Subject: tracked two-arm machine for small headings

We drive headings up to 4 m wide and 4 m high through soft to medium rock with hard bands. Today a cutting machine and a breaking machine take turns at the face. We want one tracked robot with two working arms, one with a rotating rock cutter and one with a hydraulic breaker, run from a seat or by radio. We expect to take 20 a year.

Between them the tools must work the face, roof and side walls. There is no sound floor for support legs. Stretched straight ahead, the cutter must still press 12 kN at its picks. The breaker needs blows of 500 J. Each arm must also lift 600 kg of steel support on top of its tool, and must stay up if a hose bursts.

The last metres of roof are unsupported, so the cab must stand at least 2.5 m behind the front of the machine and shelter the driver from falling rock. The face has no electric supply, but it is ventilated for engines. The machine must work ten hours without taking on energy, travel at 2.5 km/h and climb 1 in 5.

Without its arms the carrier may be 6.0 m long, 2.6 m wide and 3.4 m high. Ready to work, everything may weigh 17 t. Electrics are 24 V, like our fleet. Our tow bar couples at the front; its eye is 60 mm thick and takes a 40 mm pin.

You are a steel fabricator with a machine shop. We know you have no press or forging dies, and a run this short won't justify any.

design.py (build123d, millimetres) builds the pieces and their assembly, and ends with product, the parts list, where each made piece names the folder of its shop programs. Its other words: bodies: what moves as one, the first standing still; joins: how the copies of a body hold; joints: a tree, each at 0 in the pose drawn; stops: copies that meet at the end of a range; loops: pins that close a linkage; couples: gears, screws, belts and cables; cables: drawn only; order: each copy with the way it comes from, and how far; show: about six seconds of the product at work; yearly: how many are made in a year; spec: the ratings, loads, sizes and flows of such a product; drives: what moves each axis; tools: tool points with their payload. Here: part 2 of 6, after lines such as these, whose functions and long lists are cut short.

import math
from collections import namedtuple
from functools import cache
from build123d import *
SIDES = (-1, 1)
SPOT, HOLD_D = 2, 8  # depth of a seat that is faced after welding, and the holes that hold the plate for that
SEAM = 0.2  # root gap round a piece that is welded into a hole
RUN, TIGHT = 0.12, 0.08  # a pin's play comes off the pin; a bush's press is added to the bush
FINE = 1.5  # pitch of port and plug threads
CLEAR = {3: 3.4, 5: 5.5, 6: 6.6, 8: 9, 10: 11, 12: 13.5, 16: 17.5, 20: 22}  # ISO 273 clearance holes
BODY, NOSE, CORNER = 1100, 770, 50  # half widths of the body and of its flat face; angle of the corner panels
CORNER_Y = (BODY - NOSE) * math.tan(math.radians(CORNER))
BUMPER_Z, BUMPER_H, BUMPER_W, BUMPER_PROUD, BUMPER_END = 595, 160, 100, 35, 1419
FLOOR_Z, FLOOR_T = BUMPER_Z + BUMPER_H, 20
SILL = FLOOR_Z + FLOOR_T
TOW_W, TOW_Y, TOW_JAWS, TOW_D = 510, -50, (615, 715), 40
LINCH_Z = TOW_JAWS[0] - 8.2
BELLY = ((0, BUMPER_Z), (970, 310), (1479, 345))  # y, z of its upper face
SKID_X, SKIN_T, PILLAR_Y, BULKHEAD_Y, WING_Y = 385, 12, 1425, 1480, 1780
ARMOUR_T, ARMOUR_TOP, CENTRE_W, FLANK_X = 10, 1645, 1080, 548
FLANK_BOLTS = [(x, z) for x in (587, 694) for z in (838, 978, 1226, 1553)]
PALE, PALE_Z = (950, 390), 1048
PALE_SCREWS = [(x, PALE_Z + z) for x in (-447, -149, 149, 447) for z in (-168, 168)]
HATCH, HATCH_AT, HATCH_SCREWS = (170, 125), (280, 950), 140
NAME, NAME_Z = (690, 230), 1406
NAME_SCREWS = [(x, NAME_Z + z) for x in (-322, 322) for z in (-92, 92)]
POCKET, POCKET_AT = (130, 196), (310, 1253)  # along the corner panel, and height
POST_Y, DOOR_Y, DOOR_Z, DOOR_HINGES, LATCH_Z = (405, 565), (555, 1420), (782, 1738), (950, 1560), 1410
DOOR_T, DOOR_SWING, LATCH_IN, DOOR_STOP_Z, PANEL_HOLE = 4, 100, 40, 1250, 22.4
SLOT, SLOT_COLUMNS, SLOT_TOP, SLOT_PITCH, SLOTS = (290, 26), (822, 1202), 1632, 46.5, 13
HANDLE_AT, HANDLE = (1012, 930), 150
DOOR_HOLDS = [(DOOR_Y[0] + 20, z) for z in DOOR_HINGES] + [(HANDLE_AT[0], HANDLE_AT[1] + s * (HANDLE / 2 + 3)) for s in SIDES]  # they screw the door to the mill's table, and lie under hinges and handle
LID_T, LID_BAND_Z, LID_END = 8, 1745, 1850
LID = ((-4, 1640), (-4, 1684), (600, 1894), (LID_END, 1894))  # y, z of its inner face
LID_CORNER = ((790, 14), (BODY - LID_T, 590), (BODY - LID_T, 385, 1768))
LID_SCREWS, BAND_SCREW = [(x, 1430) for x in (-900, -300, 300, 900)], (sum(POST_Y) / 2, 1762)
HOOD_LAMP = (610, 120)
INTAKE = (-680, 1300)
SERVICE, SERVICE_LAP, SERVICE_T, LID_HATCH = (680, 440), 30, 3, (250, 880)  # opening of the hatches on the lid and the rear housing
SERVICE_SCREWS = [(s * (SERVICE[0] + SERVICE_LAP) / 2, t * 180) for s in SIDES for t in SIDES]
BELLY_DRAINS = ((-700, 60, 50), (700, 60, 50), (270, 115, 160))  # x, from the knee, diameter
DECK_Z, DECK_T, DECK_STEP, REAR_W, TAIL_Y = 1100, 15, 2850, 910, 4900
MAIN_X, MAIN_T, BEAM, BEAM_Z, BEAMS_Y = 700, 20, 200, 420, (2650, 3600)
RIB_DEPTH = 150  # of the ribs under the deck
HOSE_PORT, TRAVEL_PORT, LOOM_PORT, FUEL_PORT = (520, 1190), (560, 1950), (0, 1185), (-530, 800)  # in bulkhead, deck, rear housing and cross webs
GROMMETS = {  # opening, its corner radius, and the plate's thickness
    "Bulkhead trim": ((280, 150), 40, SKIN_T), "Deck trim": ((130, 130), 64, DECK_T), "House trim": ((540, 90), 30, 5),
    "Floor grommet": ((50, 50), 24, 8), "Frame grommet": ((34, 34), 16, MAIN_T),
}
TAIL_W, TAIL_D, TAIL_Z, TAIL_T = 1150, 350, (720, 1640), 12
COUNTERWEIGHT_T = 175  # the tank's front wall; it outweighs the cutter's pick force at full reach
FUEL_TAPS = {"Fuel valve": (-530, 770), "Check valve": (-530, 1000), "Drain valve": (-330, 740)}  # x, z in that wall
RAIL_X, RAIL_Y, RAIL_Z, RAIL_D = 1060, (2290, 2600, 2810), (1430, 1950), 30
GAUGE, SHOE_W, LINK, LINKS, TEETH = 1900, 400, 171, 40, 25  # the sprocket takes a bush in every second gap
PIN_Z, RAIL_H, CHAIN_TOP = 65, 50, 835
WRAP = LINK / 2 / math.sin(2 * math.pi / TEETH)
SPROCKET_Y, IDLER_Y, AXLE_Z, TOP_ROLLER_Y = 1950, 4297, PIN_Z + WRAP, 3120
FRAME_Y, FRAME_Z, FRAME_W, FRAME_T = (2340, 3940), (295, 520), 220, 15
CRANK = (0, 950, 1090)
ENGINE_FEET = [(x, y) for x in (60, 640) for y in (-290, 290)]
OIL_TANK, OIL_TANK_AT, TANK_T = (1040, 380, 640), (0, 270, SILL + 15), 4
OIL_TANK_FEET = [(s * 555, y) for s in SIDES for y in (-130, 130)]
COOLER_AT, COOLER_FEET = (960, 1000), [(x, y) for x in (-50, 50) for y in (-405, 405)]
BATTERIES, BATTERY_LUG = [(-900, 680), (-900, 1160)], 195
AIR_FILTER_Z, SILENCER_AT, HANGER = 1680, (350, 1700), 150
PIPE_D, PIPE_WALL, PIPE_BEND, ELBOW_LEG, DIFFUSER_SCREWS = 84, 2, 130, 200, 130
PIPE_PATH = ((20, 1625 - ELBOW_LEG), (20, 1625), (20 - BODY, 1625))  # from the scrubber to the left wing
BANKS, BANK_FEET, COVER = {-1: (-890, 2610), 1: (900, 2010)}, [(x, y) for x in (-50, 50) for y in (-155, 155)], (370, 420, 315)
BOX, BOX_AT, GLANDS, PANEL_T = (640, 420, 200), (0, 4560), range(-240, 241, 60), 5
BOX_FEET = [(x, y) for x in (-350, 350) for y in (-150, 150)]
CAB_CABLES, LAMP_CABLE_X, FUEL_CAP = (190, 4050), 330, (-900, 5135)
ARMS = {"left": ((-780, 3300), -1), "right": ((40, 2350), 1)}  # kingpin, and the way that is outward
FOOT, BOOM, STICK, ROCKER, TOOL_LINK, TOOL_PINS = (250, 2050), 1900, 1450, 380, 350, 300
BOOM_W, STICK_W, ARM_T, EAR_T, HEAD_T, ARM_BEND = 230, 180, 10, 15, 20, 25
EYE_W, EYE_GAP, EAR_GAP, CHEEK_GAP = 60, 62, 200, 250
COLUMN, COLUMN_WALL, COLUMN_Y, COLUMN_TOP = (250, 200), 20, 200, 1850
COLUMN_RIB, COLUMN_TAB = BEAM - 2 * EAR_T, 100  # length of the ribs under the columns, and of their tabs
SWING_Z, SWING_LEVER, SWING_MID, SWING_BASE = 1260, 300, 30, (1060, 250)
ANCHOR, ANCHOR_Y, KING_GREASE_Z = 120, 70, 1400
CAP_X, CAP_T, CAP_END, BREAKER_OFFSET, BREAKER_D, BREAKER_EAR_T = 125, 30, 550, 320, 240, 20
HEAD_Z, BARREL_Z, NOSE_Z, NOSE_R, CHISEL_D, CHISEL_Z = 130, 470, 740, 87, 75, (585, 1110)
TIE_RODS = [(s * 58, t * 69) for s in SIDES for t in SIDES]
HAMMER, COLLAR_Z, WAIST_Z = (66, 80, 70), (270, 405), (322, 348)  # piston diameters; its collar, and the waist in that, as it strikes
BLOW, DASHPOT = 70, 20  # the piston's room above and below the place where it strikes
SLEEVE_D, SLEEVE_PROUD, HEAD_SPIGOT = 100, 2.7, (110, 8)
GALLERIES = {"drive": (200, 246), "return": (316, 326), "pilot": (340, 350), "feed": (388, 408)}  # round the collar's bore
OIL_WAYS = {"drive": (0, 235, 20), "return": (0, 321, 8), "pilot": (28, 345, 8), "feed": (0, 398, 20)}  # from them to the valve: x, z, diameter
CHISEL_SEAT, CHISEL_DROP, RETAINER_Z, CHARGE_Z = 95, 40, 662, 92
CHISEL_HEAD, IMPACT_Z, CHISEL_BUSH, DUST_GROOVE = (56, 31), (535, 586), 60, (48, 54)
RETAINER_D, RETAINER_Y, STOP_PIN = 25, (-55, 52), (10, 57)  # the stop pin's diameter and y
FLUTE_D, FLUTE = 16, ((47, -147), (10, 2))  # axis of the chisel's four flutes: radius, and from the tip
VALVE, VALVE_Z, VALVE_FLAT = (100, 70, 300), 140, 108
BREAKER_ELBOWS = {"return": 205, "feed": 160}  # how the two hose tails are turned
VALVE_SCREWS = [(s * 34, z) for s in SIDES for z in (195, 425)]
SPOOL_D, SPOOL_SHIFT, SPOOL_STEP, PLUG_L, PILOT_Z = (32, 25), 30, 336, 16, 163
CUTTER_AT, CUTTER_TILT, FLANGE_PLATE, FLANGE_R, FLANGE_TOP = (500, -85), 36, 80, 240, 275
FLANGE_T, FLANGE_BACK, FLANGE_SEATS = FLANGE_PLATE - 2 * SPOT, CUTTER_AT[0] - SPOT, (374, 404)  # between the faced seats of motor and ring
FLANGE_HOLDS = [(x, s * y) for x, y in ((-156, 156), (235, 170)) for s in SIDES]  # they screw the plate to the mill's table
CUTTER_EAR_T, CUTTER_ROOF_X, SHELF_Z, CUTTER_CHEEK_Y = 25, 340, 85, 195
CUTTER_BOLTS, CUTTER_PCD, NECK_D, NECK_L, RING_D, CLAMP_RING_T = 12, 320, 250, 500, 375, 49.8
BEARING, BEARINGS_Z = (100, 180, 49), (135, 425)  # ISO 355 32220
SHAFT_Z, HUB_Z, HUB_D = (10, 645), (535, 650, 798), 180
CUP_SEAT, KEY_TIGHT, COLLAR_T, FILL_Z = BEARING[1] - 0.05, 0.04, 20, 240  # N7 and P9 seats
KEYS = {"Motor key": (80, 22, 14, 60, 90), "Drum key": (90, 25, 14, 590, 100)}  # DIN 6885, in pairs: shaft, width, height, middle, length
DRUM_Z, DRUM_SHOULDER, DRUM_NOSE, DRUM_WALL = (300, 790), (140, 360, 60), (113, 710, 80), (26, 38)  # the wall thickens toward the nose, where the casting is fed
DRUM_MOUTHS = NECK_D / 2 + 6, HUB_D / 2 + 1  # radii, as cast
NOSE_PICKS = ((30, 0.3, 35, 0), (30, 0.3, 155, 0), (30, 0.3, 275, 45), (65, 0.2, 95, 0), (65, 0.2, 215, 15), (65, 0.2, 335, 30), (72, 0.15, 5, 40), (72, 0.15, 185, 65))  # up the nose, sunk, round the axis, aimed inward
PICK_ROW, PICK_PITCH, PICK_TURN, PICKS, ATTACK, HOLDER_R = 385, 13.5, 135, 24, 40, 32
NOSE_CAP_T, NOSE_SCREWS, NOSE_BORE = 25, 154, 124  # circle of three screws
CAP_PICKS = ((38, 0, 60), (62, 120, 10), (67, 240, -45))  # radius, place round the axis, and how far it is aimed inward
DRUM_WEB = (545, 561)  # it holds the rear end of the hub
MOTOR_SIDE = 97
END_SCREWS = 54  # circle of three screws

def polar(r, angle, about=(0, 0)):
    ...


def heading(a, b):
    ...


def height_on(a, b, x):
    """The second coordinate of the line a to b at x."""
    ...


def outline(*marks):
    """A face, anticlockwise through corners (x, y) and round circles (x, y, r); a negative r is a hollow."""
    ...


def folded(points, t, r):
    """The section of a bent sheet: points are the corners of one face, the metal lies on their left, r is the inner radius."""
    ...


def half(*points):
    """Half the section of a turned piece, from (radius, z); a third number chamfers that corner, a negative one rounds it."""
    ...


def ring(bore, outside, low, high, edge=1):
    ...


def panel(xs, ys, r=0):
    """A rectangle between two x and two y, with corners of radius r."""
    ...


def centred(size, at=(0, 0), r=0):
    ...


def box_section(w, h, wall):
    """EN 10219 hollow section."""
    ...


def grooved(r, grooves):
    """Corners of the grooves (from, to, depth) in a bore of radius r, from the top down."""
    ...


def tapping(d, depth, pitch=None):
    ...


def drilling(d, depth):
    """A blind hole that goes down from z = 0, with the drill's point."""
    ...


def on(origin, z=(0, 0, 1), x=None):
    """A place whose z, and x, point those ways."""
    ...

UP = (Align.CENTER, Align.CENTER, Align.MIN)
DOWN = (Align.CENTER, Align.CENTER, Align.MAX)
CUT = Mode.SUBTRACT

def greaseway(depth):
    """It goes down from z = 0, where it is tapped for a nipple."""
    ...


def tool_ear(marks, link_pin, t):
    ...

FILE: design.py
def make_front_head():
    r, seat, (spigot, proud) = BREAKER_D / 2, CHISEL_SEAT / 2, HEAD_SPIGOT
    with BuildPart() as part:
        revolve(half((40, BARREL_Z + proud + 0.5, 1), (spigot / 2, BARREL_Z + proud + 0.5), (spigot / 2, BARREL_Z, 1), (r, BARREL_Z, 2), (r, 560, 18), (74, 560), (74, 615), (NOSE_R, 615), (NOSE_R, NOSE_Z, 14), (seat, NOSE_Z, 1), (seat, IMPACT_Z[0]), (40, IMPACT_Z[0])), Axis.Z)
        with Locations(*(on((*at, BARREL_Z), (0, 0, -1)) for at in TIE_RODS)):
            add(tapping(20, 42), mode=CUT)
        with Locations(on((CHISEL_D / 2, NOSE_R, RETAINER_Z), (0, 1, 0))):  # the retainer is driven out through the small hole
            add(drilling(RETAINER_D, NOSE_R - RETAINER_Y[0]), mode=CUT)
            Hole(6)
        with Locations(on((0, STOP_PIN[1], RETAINER_Z), (1, 0, 0))):
            Hole(STOP_PIN[0] / 2)
        with Locations(on((-NOSE_R, 0, RETAINER_Z), (-1, 0, 0))):  # chisel paste fills the room between the two bushes
            add(greaseway(NOSE_R - seat + 4), mode=CUT)
    return part.part


def make_impact_ring():
    """The piston's nose runs in its wide end; its cone, 9 wide, takes the chisel's shoulder."""
    r, wide, neck, length = (CHISEL_SEAT + TIGHT) / 2, (HAMMER[2] + 1) / 2, CHISEL_HEAD[0] / 2 + 1, IMPACT_Z[1] - IMPACT_Z[0]
    floor, cone = CHISEL_Z[0] - CHISEL_DROP + DASHPOT + 2 - IMPACT_Z[0], CHISEL_Z[0] - CHISEL_DROP + CHISEL_HEAD[1] + 1 - IMPACT_Z[0]
    with BuildPart() as part:
        revolve(half((wide, 0, 1), (r, 0, 1), (r, length, 1), (neck + length - cone, length), (neck, cone), (neck, floor, 1), (wide, floor, -1)), Axis.Z)
    return part.part


def make_chisel_bush():
    """Its groove holds paste in the upper bush, and the dust wiper in the lower."""
    r, seat = CHISEL_D / 2, (CHISEL_SEAT + TIGHT) / 2
    with BuildPart() as part:
        revolve(half((r, 0, 1), (seat, 0, 1), (seat, CHISEL_BUSH, 1), (r, CHISEL_BUSH, 1), *grooved(r, [(*DUST_GROOVE, 4)])), Axis.Z)
    return part.part


def chisel_blank():
    r, (top, tip), head, cone = (CHISEL_D - 0.2) / 2, CHISEL_Z, CHISEL_HEAD[0] / 2, CHISEL_Z[0] + CHISEL_HEAD[1]
    with BuildPart() as part:
        revolve(half((0, top), (head, top, 2), (head, cone), (r, cone + r - head), (r, tip - 150), (r - 6, tip - 85), (r - 18, tip - 35), (4, tip), (0, tip)), Axis.Z)
    return part.part


def make_chisel():
    """Drawn hanging on its retainer pin, which lies in the flat."""
    start, end = (Vector(r, 0, CHISEL_Z[1] + z) for r, z in FLUTE)
    with BuildPart() as part:
        add(chisel_blank())
        with Locations((CHISEL_D / 2 - 12.7 + 15, 0, RETAINER_Z - RETAINER_D / 2)):
            Box(30, 2 * CHISEL_D, RETAINER_D + CHISEL_DROP + 2, align=UP, mode=CUT)
        with PolarLocations(0, 4), Locations(on(start, tuple(end - start), (0, 1, 0))):
            Cylinder(FLUTE_D / 2, (end - start).length + 5, align=UP, mode=CUT)
    return part.part


def make_retainer_pin():
    """A slip fit, shut in by the floor of its hole and the stop pin."""
    r, (low, high) = (RETAINER_D - 0.2) / 2, RETAINER_Y
    with BuildPart() as part:
        revolve(half((0, low - 0.7), (r, low - 0.7, 1.5), (r, high - 0.3, 1.5), (0, high - 0.3)), Axis.Z)
    return part.part


def make_stop_pin():  # ISO 8752, drawn shut as it sits
    with BuildPart() as part:
        revolve(ring(STOP_PIN[0] - 4, STOP_PIN[0], -20, 60, 0.8), Axis.Z)
    return part.part


def port_ring(d):
    """Bore of the O-ring, of 2.62 cord, round an oil way (AS568-110 and -118), and the diameter of its recess."""
    return {8: (9.19, 14.4), 20: (21.89, 27)}[d]


def make_valve_housing():
    """Along z, with its seat toward +y. The hoses enter the outer face; a hose on the +x side takes the pilot oil to the spool's large end."""
    (w, t, length), (large, small) = VALVE, SPOOL_D
    with BuildPart() as part:
        extrude(Plane.XY.offset(VALVE_Z) * centred((w, t), r=6), length)
        with Locations(on((0, 0, VALVE_Z), (0, 0, -1))):
            Cylinder(18, PLUG_L + 3, align=DOWN, mode=CUT)
            Cylinder(18 - FINE / 2, PLUG_L + 3 + 2 * FINE, align=DOWN, mode=CUT)
            add(drilling(large, SPOOL_STEP - VALVE_Z), mode=CUT)
            add(drilling(small, GALLERIES["feed"][1] + 4 - VALVE_Z), mode=CUT)
        with Locations(*(on((x, 0, z), (0, 1, 0)) for x, z in VALVE_SCREWS)):
            Hole(CLEAR[12] / 2)
        for x, z, d in OIL_WAYS.values():
            with Locations(on((x, t / 2, z), (0, 1, 0))):
                add(drilling(d, t / 2 - 4 * (x == 0)), mode=CUT)
                Cylinder(port_ring(d)[1] / 2, 2, align=DOWN, mode=CUT)
        for name in BREAKER_ELBOWS:
            with Locations(on((0, -t / 2, OIL_WAYS[name][1]), (0, -1, 0))):
                Cylinder(11, 18, align=DOWN, mode=CUT)
                add(drilling(22 - FINE, 28), mode=CUT)
        with Locations(*(on((w / 2, 0, z), (1, 0, 0)) for z in (PILOT_Z, OIL_WAYS["pilot"][1]))):
            Cylinder(8, 14, align=DOWN, mode=CUT)
            add(drilling(16 - FINE, 22), mode=CUT)
        with Locations(on((w / 2, 0, PILOT_Z), (1, 0, 0))):  # it damps the spool
            Cylinder(3, w / 2, align=DOWN, mode=CUT)
    return part.part


def make_spool():
    """Drawn down, on its shoulder: the feed passes up its hollow stem and out of the waist to the drive way. Raised, its neck joins that way to the return."""
    (large, small), (_, z, d) = [(d - 0.04) / 2 for d in SPOOL_D], OIL_WAYS["drive"]
    nose, land, end = VALVE_Z + PLUG_L + SPOOL_SHIFT, z + (SPOOL_SHIFT - d - 1) / 2, SPOOL_STEP + SPOOL_SHIFT + 20
    with BuildPart() as part:
        revolve(half((0, nose), (8, nose, 1), (8, nose + 9, -1.5), (large, nose + 9, 0.5), (large, z - d), (13, z - d), (13, land), (large, land), (large, land + d + 1),
                     (14, land + d + 1, -1), (14, SPOOL_STEP + 1.2), (small, SPOOL_STEP + 2.1), (small, end, 0.5), (0, end)), Axis.Z)
        with Locations((0, 0, end)):
            add(drilling(d, end - z + 14), mode=CUT)
        with Locations(*(on((0, 0, z - 8), way) for way in ((1, 0, 0), (0, 1, 0)))):
            Hole(5.5)
    return part.part


def screw_plug(d, length, socket, collar=None):
    """With a collar, DIN 908; without, DIN 906."""
    with BuildPart() as part:
        revolve(shank(d, length), Axis.Z)
        if collar:
            Cylinder(collar / 2, 5, align=UP)
        with Locations((0, 0, -5)):
            add(hexagon(socket, 12), mode=CUT)
    return part.part


def make_charge_valve():
    with BuildPart() as part:
        revolve(half((0, -12), (8, -12, 0.6), (8, 0), (20, 0, 1), (20, 22), (14, 22), (14, 34), (28, 34, 4), (28, 105, 10), (0, 105)), Axis.Z)
        with Locations(on((0, 0, 62), (0, 1, 0))):
            Cylinder(17, 75, align=UP)
    return part.part


# ======== Cutter


def make_cutter_ear():
    link_pin = polar(TOOL_PINS, CUTTER_TILT)
    back, top = FLANGE_BACK, CUTTER_AT[1] + FLANGE_TOP
    return tool_ear([(0, 0, 72), (CUTTER_ROOF_X, 80), (back, 80), (back, top), (back - 50, top + 25, 25), (*link_pin, 72)], link_pin, CUTTER_EAR_T)


def make_cutter_roof():
    with BuildPart() as part:
        extrude(panel((CUTTER_ROOF_X, FLANGE_BACK), (-EAR_GAP / 2, EAR_GAP / 2)), EAR_T)
    return part.part


def make_cutter_shelf():
    """It widens the foot of an ear, out to the cheek."""
    ear, wide = EAR_GAP / 2 + CUTTER_EAR_T, CUTTER_CHEEK_Y + HEAD_T + 10
    with BuildPart() as part:
        extrude(outline((250, ear), (FLANGE_BACK, ear), (FLANGE_BACK, wide), (CUTTER_ROOF_X - 10, wide), (250, ear + 15)), HEAD_T)
    return part.part


def make_cutter_cheek():
    """It passes the motor, and braces the flange plate down to below the drum's axis."""
    low = CUTTER_AT[1] - 45
    with BuildPart() as part:
        extrude(outline((CUTTER_ROOF_X, SHELF_Z), (CUTTER_ROOF_X, SHELF_Z - 25), (FLANGE_BACK - 30, low), (FLANGE_BACK, low), (FLANGE_BACK, SHELF_Z)), HEAD_T)
    return part.part


def flange_blank():
    with BuildPart() as part:
        extrude(Plane.XY.offset(-SPOT) * outline((0, 0, FLANGE_R), (FLANGE_TOP - 40, 40 - FLANGE_R, 40), (FLANGE_TOP - 40, FLANGE_R - 40, 40)), FLANGE_PLATE)
        Hole(NECK_D / 2)
    return part.part


def make_flange_plate():
    """Both seats and the bore that pilots the housing are milled after welding, and stay bare."""
    with BuildPart() as part:
        add(flange_blank())
        with Locations(*FLANGE_HOLDS):
            Hole(HOLD_D / 2)
        for d, z in zip(FLANGE_SEATS, (-SPOT, FLANGE_T)):
            with Locations((0, 0, z)):
                Cylinder(d / 2, SPOT, align=UP, mode=CUT)
        with PolarLocations(CUTTER_PCD / 2, CUTTER_BOLTS):
            Hole(CLEAR[20] / 2)
    return part.part


def spacer_ring(t):
    with BuildPart() as part:
        Cylinder(RING_D / 2 + 12, t, align=UP)
        Hole(NECK_D / 2 + 10.2)
        with PolarLocations(CUTTER_PCD / 2, CUTTER_BOLTS):
            Hole(CLEAR[20] / 2)
    return part.part


def make_spacer_ring():
    """It is centred on the housing's collar, and ground thinner, so that the screws grip the collar first."""
    return spacer_ring(COLLAR_T - 0.3)


def clamp_ring(stock):
    with BuildPart() as part:
        with Locations((0, 0, -stock)):
            Cylinder(RING_D / 2, CLAMP_RING_T + stock, align=UP)
        Hole(NECK_D / 2 + 1)
        with Locations(on((0, 0, 0), (0, 0, -1))), PolarLocations(CUTTER_PCD / 2, CUTTER_BOLTS):
            add(tapping(20, 36), mode=CUT)
    return part.part


def make_clamp_ring():
    """The face that grips the collar is ground, and stays bare."""
    return clamp_ring(0)


def make_bearing_housing():
    """It is piloted in the flange plate, and its collar is clamped between that and the ring; the motor's pilot enters the rear seat."""
    r, seat, lip, (rear, front) = (NECK_D - 0.08) / 2, CUP_SEAT / 2, BEARING[1] / 2 + 5, BEARINGS_Z
    with BuildPart() as part:
        revolve(half((seat, 0.5, 1), (r, 0.5, 2), (r, FLANGE_T), (r + 10, FLANGE_T, 0.5), (r + 10, FLANGE_T + COLLAR_T, 0.5), (r, FLANGE_T + COLLAR_T), (r, NECK_L, 3), (lip, NECK_L, 1), (lip, NECK_L - 18), (seat, NECK_L - 18, 1), (seat, front), (80, front), (80, rear + BEARING[2]), (seat, rear + BEARING[2])), Axis.Z)
        with Locations(on((r, 0, FILL_Z), (1, 0, 0))):  # the bearings are greased through it
            CounterBoreHole(8 - FINE / 2, 8, 14, 48)
    return part.part


def make_bearing_cone():
    with BuildPart() as part:
        revolve(half((BEARING[0] / 2, 0, 2), (60, 0), (60, 6), (73.7, 6), (82.1, 40), (62, 40), (62, BEARING[2]), (BEARING[0] / 2, BEARING[2], 2)), Axis.Z)
    return part.part


def make_bearing_cup():
    with BuildPart() as part:
        revolve(half((72.3, 0), (BEARING[1] / 2, 0, 2), (BEARING[1] / 2, 39, 1), (81.93, 39)), Axis.Z)
    return part.part


def make_shaft_nut():  # KMK 19
    with BuildPart() as part:
        revolve(ring(95, 125, 0, 20), Axis.Z)
        with PolarLocations(62.5, 4):
            Box(8, 10, 50, mode=CUT)
    return part.part


def make_cutter_shaft():
    (low, high), (rear, front), r = SHAFT_Z, BEARINGS_Z, (BEARING[0] + 0.02) / 2
    with BuildPart() as part:
        revolve(half((0, low), (39.98, low, 1.5), (39.98, 110, -2), (47.5, 110, 2), (47.5, rear - 3), (46, rear - 3), (46, rear + 2), (r, rear + 2, 1), (r, front + BEARING[2]), (60, front + BEARING[2], 1), (60, HUB_Z[0], 2), (44.98, HUB_Z[0], -1), (44.98, high, 1.5), (0, high)), Axis.Z)
        for d, w, h, middle, length in KEYS.values():
            with BuildSketch(*(Plane(on((s * d / 2, 0, middle), (s, 0, 0), (0, 0, 1))) for s in SIDES)):
                SlotOverall(length, w - KEY_TIGHT)
            extrude(amount=-0.625 * h, mode=CUT)
        with Locations((0, 0, high)), PolarLocations(END_SCREWS / 2, 3, 60):
            add(tapping(12, 22), mode=CUT)
    return part.part


def key(name):
    d, w, h, middle, length = KEYS[name]
    with BuildPart() as part:
        with BuildSketch():
            SlotOverall(length, w)
        extrude(amount=h)
    return part.part


def key_top(name):
    """From the axis to the floor of the hub's keyway."""
    d, w, h = KEYS[name][:3]
    return d / 2 + 0.375 * h + 0.25


def make_drum_hub():
    low, step, high = HUB_Z
    with BuildPart() as part:
        revolve(half((45, low, 2), (HUB_D / 2, low, 3), (HUB_D / 2, DRUM_Z[1]), (HUB_D / 2 + 10, DRUM_Z[1]), (HUB_D / 2 + 10, high, 3), (NOSE_BORE / 2, high, 1), (NOSE_BORE / 2, step), (45, step, 1)), Axis.Z)
        with Locations((0, 0, high)), PolarLocations(NOSE_SCREWS / 2, 3, 60):
            add(tapping(12, 22), mode=CUT)
        with Locations((0, 0, low)):
            Box(2 * key_top("Drum key"), KEYS["Drum key"][1], step - low, align=UP, mode=CUT)
    return part.part


def cap_pick_places():
    return [Rot(0, 0, turn) * Pos(r, 0, HUB_Z[2] + NOSE_CAP_T) * Rot(0, 0, 90 + skew) for r, turn, skew in CAP_PICKS]


def make_nose_cap():
    """It closes the hub, and carries the three picks that cut out the core."""
    r, spigot, low = HUB_D / 2 + 10, (NOSE_BORE - 0.1) / 2, HUB_Z[2]
    with BuildPart() as part:
        revolve(half((0, low - 12), (spigot, low - 12, 1), (spigot, low), (r, low, 0.5), (r, low + NOSE_CAP_T, 1), (0, low + NOSE_CAP_T)), Axis.Z)
        with Locations((0, 0, low + NOSE_CAP_T)), PolarLocations(NOSE_SCREWS / 2, 3, 60):
            CounterBoreHole(CLEAR[12] / 2, 10, 13)
        with Locations(*cap_pick_places()):
            add(drilling(25, 16), mode=CUT)
    return part.part


def make_end_plate():
    with BuildPart() as part:
        Cylinder(60, 12, align=UP)
        with PolarLocations(END_SCREWS / 2, 3, 60):
            Hole(CLEAR[12] / 2)
    return part.part


def pick_places():
    """Three spirals on the flank and three rings on the nose, sunk to the rims of their holes; z is square to the drum, x the way it turns."""
    (r0, z0, a), (r1, z1, b) = DRUM_SHOULDER, DRUM_NOSE
    lean = heading((r0, z0), (r1, z1)) - math.degrees(math.acos((a - b) / math.dist((r0, z0), (r1, z1))))
    flank = polar(a, lean, (r0, z0))[::-1], polar(b, lean, (r1, z1))[::-1]
    spots = [((height_on(*flank, z), z), lean, k * PICK_TURN, 0) for k in range(PICKS) for z in [PICK_ROW + k * PICK_PITCH]]
    spots += [(polar(b - sunk, up, (r1, z1)), up, turn, skew) for up, sunk, turn, skew in NOSE_PICKS]
    return [Rot(0, 0, turn) * on((r, 0, z), (polar(1, up)[0], 0, polar(1, up)[1]), (0, 1, 0)) * Rot(0, 0, skew) for (r, z), up, turn, skew in spots]


def drum_section(solid=False):
    """solid: the outside alone."""
    (low, high), (mouth, nose), (rear, front), (thin, thick) = DRUM_Z, DRUM_MOUTHS, DRUM_WEB, DRUM_WALL
    wall = lambda z: height_on((DRUM_NOSE[1], DRUM_NOSE[0] + DRUM_NOSE[2] - thick), (DRUM_SHOULDER[1], DRUM_SHOULDER[0] + DRUM_SHOULDER[2] - thin), z)
    web = [(wall(front + 8) - 8, front + 8, -8), (nose, front), (nose, rear), (wall(rear - 8) - 8, rear - 8, -8)]
    inside = [(nose, high - thick), (*DRUM_NOSE[:2], thick - DRUM_NOSE[2]), *web, (*DRUM_SHOULDER[:2], thin - DRUM_SHOULDER[2]), (mouth, low + thin)]
    return Plane.XZ * outline((mouth, low), DRUM_SHOULDER, DRUM_NOSE, (nose, high), *([(0, high), (0, low)] if solid else inside))


def make_drum():
    with BuildPart() as part:
        revolve(drum_section(), Axis.Z)
        with Locations(*(place * Pos(0, 0, 1) for place in pick_places())):
            add(drilling(25, 17), mode=CUT)
    return part.part


def make_pick_holder():
    with BuildPart() as part:
        with BuildSketch(Plane.XZ):
            with BuildLine():
                Polyline((0, HOLDER_R + 4), (0, -14), (10.7, -14), (11.7, -13), (11.7, 0), (HOLDER_R - 2, 0), (HOLDER_R, 2), (HOLDER_R, 4))
                CenterArc((0, 4), HOLDER_R, 0, 90)
            make_face()
        revolve(axis=Axis.Z)
        with Locations(Pos(0, 0, 4) * Rot(0, ATTACK, 0) * Pos(0, 0, HOLDER_R)):
            add(drilling(20, 26), mode=CUT)
    return part.part


def make_pick():
    with BuildPart() as part:
        revolve(half((0, -22), (9.95, -22, 1), (9.95, 0), (17, 0), (17, 6), (13, 12), (8, 24), (5, 26), (1, 33), (0, 33)), Axis.Z)
    return part.part


def make_cutter_motor():
    with BuildPart() as part:
        revolve(half((0, -160), (142, -160, 20), (142, -30), (185, -30, 2), (185, 0), (CUP_SEAT / 2 - 0.04, 0), (CUP_SEAT / 2 - 0.04, 18, 1), (0, 18)), Axis.Z)
        extrude(Plane.XY.offset(-160) * centred((220, 2 * MOTOR_SIDE), r=55), -130)
        with Locations((0, 0, 18)):
            Hole(55.1, 150)
        with PolarLocations(CUTTER_PCD / 2, CUTTER_BOLTS):
            Hole(CLEAR[20] / 2, 31)
        with Locations(*(on((x, s * MOTOR_SIDE, -215), (0, s, 0)) for s in SIDES for x in (-32, 32))):
            Cylinder(13.5, 22, align=DOWN, mode=CUT)
    return part.part


def make_cutter_rotor():
    with BuildPart() as part:
        revolve(half((0, -131.5), (55, -131.5, 2), (55, 98, 2), (40, 98, 1), (40, SHAFT_Z[0] - 0.3), (0, SHAFT_Z[0] - 0.3)), Axis.Z)
        with Locations((0, 0, SHAFT_Z[0])):
            Box(2 * key_top("Motor key"), KEYS["Motor key"][1], 120, align=UP, mode=CUT)
    return part.part


# ======== Bumper and chassis. Upright plates are drawn flat, in (x, z) or (y, z) of the machine.


def bumper_line():
    """The middle of the bumper's tube on the right side, from the tow pocket to the pillar."""
    inset = BUMPER_W / 2 - BUMPER_PROUD
    return [(TOW_W / 2, inset), (NOSE - inset * math.tan(math.radians(CORNER / 2)), inset), (BODY - inset, CORNER_Y + inset * math.tan(math.radians(45 - CORNER / 2))), (BODY - inset, BUMPER_END)]


def bumper_cuts(k):
    """Length, and the two mitres, of the k-th tube."""
    mitres = (0, CORNER / 2, 45 - CORNER / 2, 0)
    return math.dist(*bumper_line()[k:k + 2]), -mitres[k], mitres[k + 1]


def bumper(k):
    length, start, end = bumper_cuts(k)
    with BuildPart() as part:
        extrude(Plane.XY.offset(-BUMPER_W) * box_section(BUMPER_W, BUMPER_H, 8), length + 2 * BUMPER_W)
        split(bisect_by=Plane.XY.rotated((0, -start, 0)), keep=Keep.TOP)
        split(bisect_by=Plane((0, 0, length)).rotated((0, -end, 0)), keep=Keep.BOTTOM)
    return part.part


def make_bumper_cap():
    with BuildPart() as part:
        extrude(centred((BUMPER_W - 6, BUMPER_H - 6), r=13), PILLAR_Y - BUMPER_END)
        with Locations((-20, -55)):  # drain
            Hole(5)
    return part.part


def make_tow_pocket():
    with BuildPart() as part:
        extrude(folded([(TOW_W / 2, -30), (TOW_W / 2, 75), (-TOW_W / 2, 75), (-TOW_W / 2, -30)], 10, 15), BUMPER_H)
    return part.part


def make_tow_jaw():
    with BuildPart() as part:
        extrude(outline((0, TOW_Y, 55), (150, -25), (150, 65), (-150, 65), (-150, -25)), 25)
        with Locations((0, TOW_Y)):
            Hole(TOW_D / 2 + 0.5)
    return part.part


def make_tow_beam():
    """Behind each jaw, it takes the pull to the floor ribs."""
    with BuildPart() as part:
        extrude(panel((MAIN_T / 2 - SKID_X, SKID_X - MAIN_T / 2), (75, 205)), 25)
    return part.part


def make_tow_pin():
    with BuildPart() as part:
        revolve(half((0, -205), (TOW_D / 2, -205, 8), (TOW_D / 2, 0), (31, 0, 1), (31, 22, 3), (20, 22), (20, 55, 6), (0, 55)), Axis.Z)
        with Locations(on((0, 0, LINCH_Z - TOW_JAWS[1] - 25), (1, 0, 0))):
            Hole(4)
    return part.part


def make_linch_pin():
    with BuildPart() as part:
        revolve(half((0, -30), (3.95, -30, 1.5), (3.95, 20.5), (8, 20.5), (8, 34, 1), (0, 34)), Axis.Z)
        with Locations(on((0, -19, 28), (0, 0, 1))):
            Torus(17, 2)
    return part.part

def make_hood_floor():
    right = [(NOSE, 0), (BODY, CORNER_Y), (BODY, PILLAR_Y), (BODY - SKIN_T, PILLAR_Y), (BODY - SKIN_T, BULKHEAD_Y)]
    with BuildPart() as part:
        extrude(outline(*right, *((-x, y) for x, y in right[::-1])), FLOOR_T)
        for at, feet, d in ((CRANK, ENGINE_FEET, 16), (OIL_TANK_AT, OIL_TANK_FEET, 12), (COOLER_AT, COOLER_FEET, 12), *((at, [(0, s * BATTERY_LUG) for s in SIDES], 8) for at in BATTERIES)):
            with Locations(at[:2]), Locations(*feet):
                Hole(d / 2)
        with Locations((CRANK[0] + 350, CRANK[1])):  # under the sump
            Hole(120)
    return part.part


def make_belly_plate():
    wide, slope = BODY - SKIN_T, heading(*BELLY[:2])
    run = 1 / math.cos(math.radians(slope))
    with BuildPart() as part:
        extrude(Plane.YZ * folded(BELLY[::-1], SKIN_T, 2 * SKIN_T), wide, both=True)
        with BuildSketch(Plane((0, *BELLY[0])).rotated((slope, 0, 0))):
            Polygon((NOSE - 20, 0), (wide, 0), (wide, (CORNER_Y + 10) * run), align=None)
            mirror(about=Plane.YZ)
        extrude(amount=-SKIN_T, mode=CUT)
        with BuildSketch(Plane((0, *BELLY[1])).rotated((heading(*BELLY[1:]), 0, 0))):  # each bay drains; the large hole lies under the sump
            for x, y, d in BELLY_DRAINS:
                with Locations((x, y)):
                    Circle(d / 2)
        extrude(amount=-SKIN_T, mode=CUT)
    return part.part


def make_skid_bar():
    with BuildPart() as part:
        Box(50, 20, 930, align=UP)
    return part.part


def make_corner_skirt():
    end = (BODY - NOSE) / math.cos(math.radians(CORNER))
    with BuildPart() as part:
        extrude(outline((10, BUMPER_Z - 15), (end, height_on(*BELLY[:2], CORNER_Y) - 15), (end, BUMPER_Z), (10, BUMPER_Z)), SKIN_T)
    return part.part


def make_hood_side():
    """Skirt, door pillar and wing in one."""
    front, top = CORNER_Y + 8, LID[-1][1]
    with BuildPart() as part:
        extrude(outline((front, height_on(*BELLY[:2], front) - 15), (BELLY[1][0], BELLY[1][1] - 16), (1530, 330), (1530, 700), (1620, 1040), (WING_Y, DECK_Z - DECK_T), (WING_Y, top), (PILLAR_Y, top), (PILLAR_Y, BUMPER_Z), (front, BUMPER_Z)), SKIN_T)
        extrude(panel((1126, 1338), (400, 547), 10), SKIN_T, mode=CUT)
    return part.part


def make_left_hood_side():
    """The exhaust leaves through its wing."""
    with BuildPart() as part:
        add(make_hood_side())
        with Locations((PIPE_PATH[2][1], SILENCER_AT[1])):
            Hole(PIPE_D / 2 + 5)
            with GridLocations(DIFFUSER_SCREWS, 0, 2, 1):
                Hole(5)
    return part.part


def opening(name, at=(0, 0), less=0):
    """The hole for a grommet, or that hole made smaller all round."""
    size, r, _ = GROMMETS[name]
    return centred([v - 2 * less for v in size], at, r - less)


def grommet(name):
    """It lines its hole from z = 0 up, with a lip on each face of the plate."""
    t = GROMMETS[name][2]
    with BuildPart() as part:
        extrude(opening(name), t)
        for z in (-2, t):
            extrude(Plane.XY.offset(z) * opening(name, less=-5), 2)
        extrude(Plane.XY.offset(-2) * opening(name, less=3), t + 4, mode=CUT)
    return part.part


def make_bulkhead():
    back, top = BULKHEAD_Y + SKIN_T, LID[-1][1]
    with BuildPart() as part:
        extrude(Plane.YZ * folded([(back, BELLY[2][1] - 15), (back, top), (back - 105, top)], SKIN_T, 2 * SKIN_T), BODY - SKIN_T, both=True)
        with BuildSketch(Plane.XZ.offset(-back)):
            with Locations(*((s * HOSE_PORT[0], HOSE_PORT[1]) for s in SIDES)):
                add(opening("Bulkhead trim"))
            with Locations(*((x + s * HANGER, z) for x, z in ((INTAKE[0], AIR_FILTER_Z), SILENCER_AT) for s in SIDES)):
                Circle(5)
            with Locations((PIPE_PATH[0][0], SILENCER_AT[1])):
                Circle(PIPE_D / 2 + 6)
        extrude(amount=SKIN_T, mode=CUT)
        with Locations(*((*at, top) for at in LID_SCREWS)):
            Hole(6, SKIN_T)
    return part.part


def make_floor_rib():
    knee = (BELLY[1][0] + 3, BELLY[1][1] + 30.5, 30)
    with BuildPart() as part:
        extrude(outline((80, height_on(*BELLY[:2], 80)), knee, (BULKHEAD_Y, BELLY[2][1] + 0.2), (BULKHEAD_Y, FLOOR_Z), (80, FLOOR_Z)), MAIN_T)
        with Locations((800, 570), (1200, 550)):
            Hole(100)
    return part.part


def make_keel_plate():
    """It stands behind a floor rib, and carries the engine bay's moment on to the deck and the front cross beam."""
    front, back, top = BULKHEAD_Y + SKIN_T, webs_y(BEAMS_Y[0])[0], DECK_Z - DECK_T
    with BuildPart() as part:
        extrude(outline((front, BELLY[2][1]), (back, BEAM_Z + 20), (back, top), (front, top)), EAR_T)
        for y in ribs_y("right"):
            extrude(panel((y - SEAM, y + EAR_T + SEAM), (top - RIB_DEPTH, top)), EAR_T, mode=CUT)
        with Locations((1900, 760), (2290, 680)):
            Hole(130)
    return part.part


def make_main_plate():
    front, top = BULKHEAD_Y + SKIN_T, DECK_Z - DECK_T
    with BuildPart() as part:
        extrude(outline((front, 620), (2250, 620), (2400, BEAM_Z), (4500, BEAM_Z), (TAIL_Y, TAIL_Z[0] + 40), (TAIL_Y, top), (front, top)), MAIN_T)
        for y in BEAMS_Y:
            extrude(centred((BEAM + 2 * SEAM, BEAM), (y, BEAM_Z), 15), MAIN_T, mode=CUT)
        for y in (*(y for beam in BEAMS_Y for y in webs_y(beam)), *(y for side in ARMS for y in ribs_y(side))):
            extrude(panel((y - SEAM, y + EAR_T + SEAM), (top - RIB_DEPTH, top)), MAIN_T, mode=CUT)
    return part.part


def make_cross_beam():
    with BuildPart() as part:
        extrude(box_section(BEAM, BEAM, 12), (GAUGE - FRAME_W) / 2, both=True)
    return part.part


def webs_y(beam):
    """Two webs make a closed box of each cross beam and the deck, and stand under the walls of an arm's column."""
    return beam - BEAM / 2, beam + BEAM / 2 - EAR_T


def ribs_y(side):
    """Two ribs lie under the block of each swing cylinder."""
    front = ARMS[side][0][1] - SWING_BASE[1] + ANCHOR_Y
    return front, front + ANCHOR - EAR_T


def make_cross_web():
    """It stands on a rounded corner of the beam; its ears lie in slots of the main plates."""
    top, low, tip = DECK_Z - DECK_T, BEAM_Z + BEAM / 2 - 24 + math.sqrt(24**2 - (24 - EAR_T) ** 2), REAR_W - 5
    right = [(MAIN_X, low), (MAIN_X, top - RIB_DEPTH), (tip - 55, top - RIB_DEPTH), (tip, top - RIB_DEPTH + 55), (tip, top)]
    with BuildPart() as part:
        extrude(outline(*right, *((-x, z) for x, z in right[::-1])), EAR_T)
        extrude(opening("Deck trim", FUEL_PORT), EAR_T, mode=CUT)
    return part.part


def deck_rib(reach):
    top, end = DECK_Z - DECK_T, MAIN_X + MAIN_T + 15
    with BuildPart() as part:
        extrude(panel((-max(reach, end), end), (top - RIB_DEPTH, top)), EAR_T)
    return part.part


def column_ribs():
    """Middle and heading of each: under the side walls of the right column, and along the webs where the left one overhangs a main plate."""
    (x, _), _ = ARMS["right"]
    under = [((x + s * (COLUMN[0] - COLUMN_WALL) / 2, BEAMS_Y[0]), 90) for s in SIDES]
    return under, [((-MAIN_X - MAIN_T / 2 + s * (MAIN_T + COLUMN_RIB) / 2, BEAMS_Y[1] + t * (COLUMN_RIB - COLUMN_WALL) / 2), 0) for s in SIDES for t in SIDES]


def make_column_rib():
    """It lies between two cross webs; its tab is welded from above, in a slot of the deck."""
    with BuildPart() as part:
        extrude(panel((-COLUMN_RIB / 2, COLUMN_RIB / 2), (-RIB_DEPTH, 0)), COLUMN_WALL)
        extrude(panel((-COLUMN_TAB / 2, COLUMN_TAB / 2), (0, DECK_T)), COLUMN_WALL)
    return part.part


def make_deck():
    right = [(BODY - SKIN_T, BULKHEAD_Y + SKIN_T), (BODY - SKIN_T, DECK_STEP), (REAR_W, DECK_STEP + 120), (REAR_W, TAIL_Y)]
    with BuildPart() as part:
        extrude(outline(*right, *((-x, y) for x, y in right[::-1])), DECK_T)
        for at, feet, d in (*((at, BANK_FEET, 12) for at in BANKS.values()), (BOX_AT, BOX_FEET, 8)):
            with Locations(at), Locations(*feet):
                Hole(d / 2)
        for (x, y), s in ARMS.values():
            extrude(opening("Deck trim", (s * TRAVEL_PORT[0], TRAVEL_PORT[1])), DECK_T, mode=CUT)
            with Locations((x, y)):  # to drive the kingpin out
                Hole(20)
        with BuildSketch():
            for at, angle in sum(column_ribs(), []):
                with Locations(at):
                    Rectangle(COLUMN_TAB + 2 * SEAM, COLUMN_WALL + 2 * SEAM, rotation=angle)
        extrude(amount=DECK_T, mode=CUT)
    return part.part


def make_tail_front():
    with BuildPart() as part:
        extrude(panel((-TAIL_W + TAIL_T, TAIL_W - TAIL_T), TAIL_Z), COUNTERWEIGHT_T)
        with Locations(*((*at, COUNTERWEIGHT_T) for at in FUEL_TAPS.values())):  # outlet, return and drain
            CounterBoreHole(8 - FINE / 2, 8, 16)
    return part.part


def make_tail_shell():
    """The armoured fuel tank, which also balances the arms."""
    front, back, (low, high) = TAIL_Y + COUNTERWEIGHT_T, TAIL_Y + TAIL_D, TAIL_Z
    with BuildPart() as part:
        extrude(Plane.YZ * folded([(front, low), (back, low), (back, high), (front, high)], TAIL_T, 2 * TAIL_T), TAIL_W - TAIL_T, both=True)
        with Locations((*FUEL_CAP, high)):
            Hole(40 + SEAM, TAIL_T)
    return part.part


def make_tail_end():
    back, (low, high) = TAIL_Y + TAIL_D - 30, TAIL_Z
    with BuildPart() as part:
        extrude(outline((TAIL_Y - 8, low - 8), (back, low + 30, 38), (back, high - 30, 38), (TAIL_Y - 8, high + 8)), TAIL_T)
    return part.part


def make_fuel_cap():
    with BuildPart() as part:
        revolve(half((0, -20), (40, -20, 2), (40, 45), (52, 45), (52, 70, 5), (0, 70)), Axis.Z)
    return part.part


def port_valve(d, length):
    with BuildPart() as part:
        revolve(shank(16, 12), Axis.Z)
        add(hexagon(22, 10))
        revolve(half((0, 10), (d / 2, 10, 1), (d / 2, length - 15, 2), (6, length - 15), (6, length, 1), (0, length)), Axis.Z)
    return part.part


def make_fuel_valve():
    """It is shut while its coil is dead."""
    with BuildPart() as part:
        add(port_valve(44, 90))
        with Locations(on((0, 0, 45), (0, 1, 0))):
            Cylinder(16, 65, align=UP)
    return part.part


def make_check_valve():
    return port_valve(22, 60)


def make_drain_valve():
    return port_valve(26, 45)


def make_service_hatch():
    with BuildPart() as part:
        extrude(centred([v + 2 * SERVICE_LAP for v in SERVICE], r=25), SERVICE_T)
        with Locations(*SERVICE_SCREWS):
            Hole(CLEAR[8] / 2)
    return part.part


def handrail_path():
    (a, b, c), (knee, top) = RAIL_Y, RAIL_Z
    return [(a, DECK_Z), (a, knee), (b, knee), (b, top), (c, top), (c, DECK_Z)]


def make_handrail():
    with BuildPart() as part:
        with BuildLine(Plane.YZ):
            FilletPolyline(*handrail_path(), radius=2 * RAIL_D)
        with BuildSketch(Plane((0, *handrail_path()[0]))):
            Circle(RAIL_D / 2)
            Circle(RAIL_D / 2 - 3, mode=CUT)
        sweep()
    return part.part


# ======== Hood


def make_front_frame():
    with BuildPart() as part:
        extrude(panel((-NOSE + 25, NOSE - 25), (SILL, ARMOUR_TOP + 25)), MAIN_T)
        extrude(panel((-400, 400), (1280, 1580), 40), MAIN_T, mode=CUT)
        extrude(opening("Frame grommet", HATCH_AT), MAIN_T, mode=CUT)
        with Locations(*((s * x, z) for x, z in FLANK_BOLTS for s in SIDES)):
            Hole(8)
        with Locations(*PALE_SCREWS):
            Hole(6)
    return part.part


def make_centre_plate():
    w, low = CENTRE_W / 2, SILL + 5
    with BuildPart() as part:
        extrude(outline((-w, low), (-160, low), (-118, low + 50), (118, low + 50), (160, low), (w, low), (w, ARMOUR_TOP - 12), (-w, ARMOUR_TOP - 12)), SKIN_T)
        with Locations(*PALE_SCREWS):
            Hole(CLEAR[12] / 2)
        with Locations(*NAME_SCREWS, *((HATCH_AT[0] + s * HATCH_SCREWS / 2, HATCH_AT[1] + 45) for s in SIDES)):
            Hole(4)
        with Locations(HATCH_AT):  # for the sockets' lead
            Hole(32)
    return part.part


def make_pale_plate():
    with BuildPart() as part:
        extrude(centred(PALE, (0, PALE_Z), 20), 3)
        extrude(centred((HATCH[0] + 12, HATCH[1] + 12), HATCH_AT, 8), 3, mode=CUT)
        with Locations(*PALE_SCREWS):
            Hole(CLEAR[12] / 2)
    return part.part


def make_nameplate():
    with BuildPart() as part:
        extrude(centred(NAME, (0, NAME_Z), 14), 3)
        with Locations(*NAME_SCREWS):
            Hole(CLEAR[8] / 2)
    return part.part


def make_socket_hatch():
    """A three-flap cover for the jump-start and service sockets."""
    with BuildPart() as part:
        extrude(centred(HATCH, r=6), 4)
        for size, at in (((110, 50), (0, 30)), ((74, 54), (-42, -30)), ((74, 54), (42, -30))):
            extrude(centred(size, at, 6), 12)
        with Locations(*((s * HATCH_SCREWS / 2, 45) for s in SIDES)):
            Hole(CLEAR[8] / 2)
    return part.part


def corner_plane():
    """The outer face of the right corner panel: x along it from the bend, y up, z outward."""
    return Plane((NOSE, 0, 0), x_dir=(*polar(1, CORNER), 0), z_dir=(*polar(1, CORNER - 90), 0))


def make_right_armour():
    """Flank strip and corner panel."""
    end = (BODY - NOSE) / math.cos(math.radians(CORNER)) - 3
    with BuildPart() as part:
        extrude(Plane.XY.offset(SILL + 3) * folded([(FLANK_X, 0), (NOSE, 0), polar(end, CORNER, (NOSE, 0))], ARMOUR_T, 15), ARMOUR_TOP - SILL - 12)
        extrude(corner_plane() * outline((30, ARMOUR_TOP - 10), (end, ARMOUR_TOP - 10), (end, LID_CORNER[2][2] - 24), (30, ARMOUR_TOP + 32)), -ARMOUR_T)
        extrude(corner_plane() * centred(POCKET, POCKET_AT, 18), -ARMOUR_T, mode=CUT)
        with Locations(*(on((x, 0, z), (0, -1, 0)) for x, z in FLANK_BOLTS)):
            Hole(CLEAR[16] / 2, ARMOUR_T)
    return part.part


def make_left_armour():
    with BuildPart() as part:
        add(mirror(make_right_armour(), Plane.YZ, mode=Mode.PRIVATE))
    return part.part


def make_grab_pocket():
    w = POCKET[0] / 2 + 8
    with BuildPart() as part:
        extrude(Plane.XZ * folded([(-w, 0), (-w, -55), (w, -55), (w, 0)], 3, 4), POCKET[1] / 2 + 12, both=True)
    return part.part


def make_corner_post():
    with BuildPart() as part:
        extrude(box_section(80, POST_Y[1] - POST_Y[0], 10), BAND_SCREW[1] + 16 - SILL)
        with Locations(on((40, 0, BAND_SCREW[1] - SILL), (1, 0, 0))):
            Hole(5, 10)
    return part.part


def make_hood_door():
    with BuildPart() as part:
        extrude(panel(DOOR_Y, DOOR_Z, 8), DOOR_T)
        with BuildSketch():
            with Locations(*((y, SLOT_TOP - k * SLOT_PITCH) for y in SLOT_COLUMNS for k in range(SLOTS))):
                RectangleRounded(*SLOT, 4)
        extrude(amount=DOOR_T, mode=CUT)
        with Locations((DOOR_Y[1] - LATCH_IN, LATCH_Z)):
            Hole(PANEL_HOLE / 2)
        with Locations(*DOOR_HOLDS):
            Hole(HOLD_D / 2)
    return part.part


def make_door_stop():
    door, pillar = BODY - LID_T, BODY - SKIN_T
    with BuildPart() as part:
        extrude(outline((door - 30, PILLAR_Y - 35), (door, PILLAR_Y - 35), (door, PILLAR_Y), (pillar, PILLAR_Y), (pillar, PILLAR_Y + 40), (door - 30, PILLAR_Y + 40)), SKIN_T)
    return part.part


KNUCKLE = (-10, 11)  # the hinge's axis, from the door's edge and inner face


def make_frame_leaf():
    """Two knuckles and the pin, with a lug between them that stops the open door."""
    x, z = KNUCKLE
    face = [polar(2, DOOR_SWING - 90, polar(out, DOOR_SWING, KNUCKLE)) for out in (12, 20)]
    with BuildPart() as part:
        extrude(panel((-48, x - 11), (-50, 50)), 5)
        extrude(Plane.XZ * outline((-48, 5), (x - 11, 5), (x - 11, z + 8), *face), 24, both=True)
        for s in SIDES:
            extrude(panel((-48, x), sorted((s * 25, s * 50))), 5)
            with Locations(on((x, s * 25, z), (0, s, 0))):
                Cylinder(10, 25, align=UP)
        with Locations(on((x, 0, z), (0, 1, 0))):
            Cylinder(5, 60)
    return part.part


def make_door_leaf():
    x, z = KNUCKLE
    with BuildPart() as part:
        extrude(Plane.XY.offset(DOOR_T) * panel((x, 36), (-24.8, 24.8)), 5)
        with Locations(on((x, 0, z), (0, 1, 0))):
            Cylinder(10, 49.6)
            Cylinder(5.05, 49.6, mode=CUT)
    return part.part


def make_latch_body():
    """z = 0 is the door's outer face."""
    with BuildPart() as part:
        revolve(half((6.05, -16), (11, -16, 0.6), (11, 0), (17, 0), (17, 6, 2), (6.05, 6)), Axis.Z)
    return part.part


def make_latch_handle():
    """Its spindle ends in a square for the cam; shut, it points along +x."""
    with BuildPart() as part:
        revolve(half((0, -16.2), (6, -16.2), (6, 6.2), (13, 6.2), (13, 34, 3), (0, 34)), Axis.Z)
        extrude(Plane.XY.offset(22) * outline((0, 0, 11), (85, 0, 8)), 10)
        with Locations((0, 0, -16.2)):
            Box(8, 8, 4, align=DOWN)
        with Locations(on((0, 0, -20.2), (0, 0, -1))):
            Hole(3, 12)
    return part.part


def make_latch_cam():
    """Its cranked tip rides up a ramp behind the door's frame, and its tail is the handle inside."""
    with BuildPart() as part:
        extrude(Plane.XZ * outline((-60, -36), (-34, -36), (-18, -20.2), (22, -20.2), (34, -12), (66, -12), (66, -8), (32, -8), (20, -16.2), (-20, -16.2), (-36, -32), (-60, -32)), 10, both=True)
        for s in SIDES:
            extrude(Plane.YZ.offset(32) * outline((s * 4, -8), (s * 10, -10), (s * 10, -8)), 34, dir=X, mode=CUT)
        Box(8.1, 8.1, 60, mode=CUT)
    return part.part


def make_panel_nut():
    with BuildPart() as part:
        add(hexagon(27, 5))
        Hole(11)
    return part.part


def make_door_handle():
    w = HANDLE / 2
    with BuildPart() as part:
        extrude(Plane.XZ * outline((-w - 10, 0), (-w + 4, 0), (-w + 12, 26), (w - 12, 26), (w - 4, 0), (w + 10, 0), (w - 8, 25, 10), (-w + 8, 25, 10)), 15, both=True)
    return part.part


def lid_slope():
    """The inner face of the lid's slope: y up the slope, z outward."""
    return Plane((0, *LID[1])).rotated((heading(*LID[1:3]), 0, 0))


def up_slope(x, y):
    return x, (y - LID[1][0]) / math.cos(math.radians(heading(*LID[1:3])))


def make_lid():
    (a, c), wide, top = LID_CORNER[:2], BODY - LID_T, LID[-1][1]
    with BuildPart() as part:
        extrude(Plane.YZ * folded(LID, LID_T, 15), wide, both=True)
        with BuildSketch(lid_slope()):
            Polygon(up_slope(*a), (wide, up_slope(*a)[1]), up_slope(*c), align=None)
            mirror(about=Plane.YZ)
            with Locations(*(up_slope(s * HOOD_LAMP[0], HOOD_LAMP[1]) for s in SIDES)):
                Circle(CLEAR[16] / 2)
        extrude(amount=LID_T, mode=CUT)
        for xs in ((-BODY, -a[0]), (a[0], BODY)):
            extrude(lid_slope() * panel(xs, (-60, up_slope(*a)[1])), 60, both=True, mode=CUT)
        extrude(Plane.XY.offset(top) * panel((150 - BODY, BODY - 150), (BULKHEAD_Y + 20, LID_END + 100), 60), LID_T, mode=CUT)
        with Locations(*((*at, top + LID_T) for at in LID_SCREWS)):
            Hole(CLEAR[12] / 2, LID_T)
        with Locations((*INTAKE, top + LID_T)):
            Hole(56, LID_T)
        extrude(Plane.XY.offset(top + LID_T) * centred(SERVICE, LID_HATCH, 20), -LID_T, mode=CUT)
        with Locations((*LID_HATCH, top + LID_T)), Locations(*SERVICE_SCREWS):
            Hole(4, LID_T)
    return part.part


def make_lid_band():
    _, (_, knee), (_, y, z) = LID_CORNER
    with BuildPart() as part:
        extrude(outline((y + 15, LID_BAND_Z), (PILLAR_Y - 3, LID_BAND_Z), (PILLAR_Y - 3, LID[-1][1]), (LID[2][0] + 4, LID[-1][1]), (knee, height_on(*LID[1:3], knee)), (y, z)), LID_T)
        with Locations(BAND_SCREW):
            Hole(CLEAR[10] / 2)
    return part.part


def facet_corners():
    a, c, b = LID_CORNER
    return [Vector(*a, height_on(*LID[1:3], a[1])), Vector(b), Vector(*c, height_on(*LID[1:3], c[1]))]


def facet_place(s):
    """The triangular facet of the lid; on the left the same plate is turned over."""
    a, b, c = (Vector(s * p.X, p.Y, p.Z) for p in facet_corners())
    normal = (b - a).cross(c - a).normalized()
    return Plane(a + normal * LID_T * min(s, 0), x_dir=b - a, z_dir=normal).location


def make_lid_facet():
    with BuildPart() as part:
        extrude(outline(*(tuple(Plane(facet_place(1)).to_local_coords(p))[:2] for p in facet_corners())), LID_T)
    return part.part


def make_hood_lamp():
    """It stands on z = 0, the slope, and looks level toward -y."""
    with BuildPart() as part:
        Cylinder(8, 30, align=DOWN)
        Cylinder(26, 14, align=UP)
        with Locations(hood_lamp_face()):
            add(extrude(centred((178, 168), r=24), -88, mode=Mode.PRIVATE))
            add(extrude(centred((146, 136), r=28), -8, mode=Mode.PRIVATE), mode=CUT)
        split(bisect_by=Plane.XY, keep=Keep.TOP)
        Cylinder(8, 30, align=DOWN)
    return part.part


def hood_lamp_face():
    return Rot(-heading(*LID[1:3]), 0, 0) * on((0, -62, 66), (0, -1, 0))


def make_hood_lens():
    with BuildPart() as part:
        extrude(centred((145.6, 135.6), r=27.8), -8)
    return part.part


def make_round_lamp():
    with BuildPart() as part:
        revolve(half((0, -19), (5, -19, 0.6), (5, 0), (22, 0), (22, 10), (52, 14), (68, 45), (68, 70, 2), (58, 70), (58, 62), (0, 62)), Axis.Z)
    return part.part


def make_round_lens():
    with BuildPart() as part:
        revolve(half((0, 0), (57.8, 0), (57.8, 9), (35, 14), (0, 16)), Axis.Z)
    return part.part


def make_pre_cleaner():
    with BuildPart() as part:
        revolve(half((50, 0), (135, 0), (135, 12), (112, 28), (112, 70), (158, 70), (155, 105), (128, 132), (0, 140), (0, 60), (50, 60)), Axis.Z)
        with PolarLocations(112, 6, 15), Locations(on((0, 0, 46), (1, 0, 0))):
            Cylinder(17, 30)
    return part.part


# ======== Tracks, about the middle of one track


@cache
def chain_pins():
    """(y, z) of each pin, from the link on the top roller over the sprocket, along the floor and round the idler."""
    path = outline((SPROCKET_Y, AXLE_Z, WRAP), (IDLER_Y, AXLE_Z, WRAP), *((TOP_ROLLER_Y + s * LINK / 2, CHAIN_TOP) for s in (1, -1))).wire()
    points = [tuple(p)[:2] for p in path.positions([k / 3000 for k in range(3000)])]
    start = (TOP_ROLLER_Y - LINK / 2, CHAIN_TOP)
    points.sort(key=lambda p: (heading((TOP_ROLLER_Y, AXLE_Z), p) - heading((TOP_ROLLER_Y, AXLE_Z), start)) % 360)
    pins = [start]
    for a, b in zip(points, points[1:]):
        near, far = math.dist(a, pins[-1]), math.dist(b, pins[-1])
        if near < LINK <= far and len(pins) < LINKS - 1:
            pins.append(tuple(u + (v - u) * (LINK - near) / (far - near) for u, v in zip(a, b)))
    return pins + [(TOP_ROLLER_Y + LINK / 2, CHAIN_TOP)]


@cache
def link_places():
    """The middle of each link, in the plane of the chain: x along the link, y toward the rollers."""
    pins = chain_pins()
    return [Location(((a[0] + b[0]) / 2, (a[1] + b[1]) / 2, 0), heading(a, b)) for a, b in zip(pins, pins[1:] + pins[:1])]


def make_chain():
    """Drawn flat: two strands of links, the bushes between them, and a shoe on each link."""
    e = LINK / 2
    with BuildPart() as part:
        with BuildSketch() as strand:
            with Locations(*link_places()):
                add(outline((-e + 25, -35), (e - 25, -35), (e, 0, 31), (e - 8, RAIL_H), (-e + 8, RAIL_H), (-e, 0, 30)))
        extrude(Plane.XY.offset(30) * strand.sketch, 30)
        extrude(Plane.XY.offset(-60) * strand.sketch, 30)
        with Locations(*(place * Pos(e, 0) for place in link_places())):
            Cylinder(23, 132)
        with Locations(*link_places()):
            add(shoe())
    return part.part


def shoe():
    """Triple grouser, with the heads of its four M16 bolts."""
    ribs = [p for x in (-62, 0, 62) for p in ((x - 11, -45), (x - 6, -PIN_Z), (x + 6, -PIN_Z), (x + 11, -45))]
    with BuildPart() as part:
        extrude(outline((-84, -45), *ribs, (84, -45), (84, -35), (-84, -35)), SHOE_W / 2, both=True)
        with BuildSketch(Plane.XZ.offset(45)):
            with GridLocations(62, 90, 2, 2):
                Rectangle(24, 24)
        extrude(amount=10)
    return part.part


def sprocket_turn():
    return heading((SPROCKET_Y, AXLE_Z), min(chain_pins()))
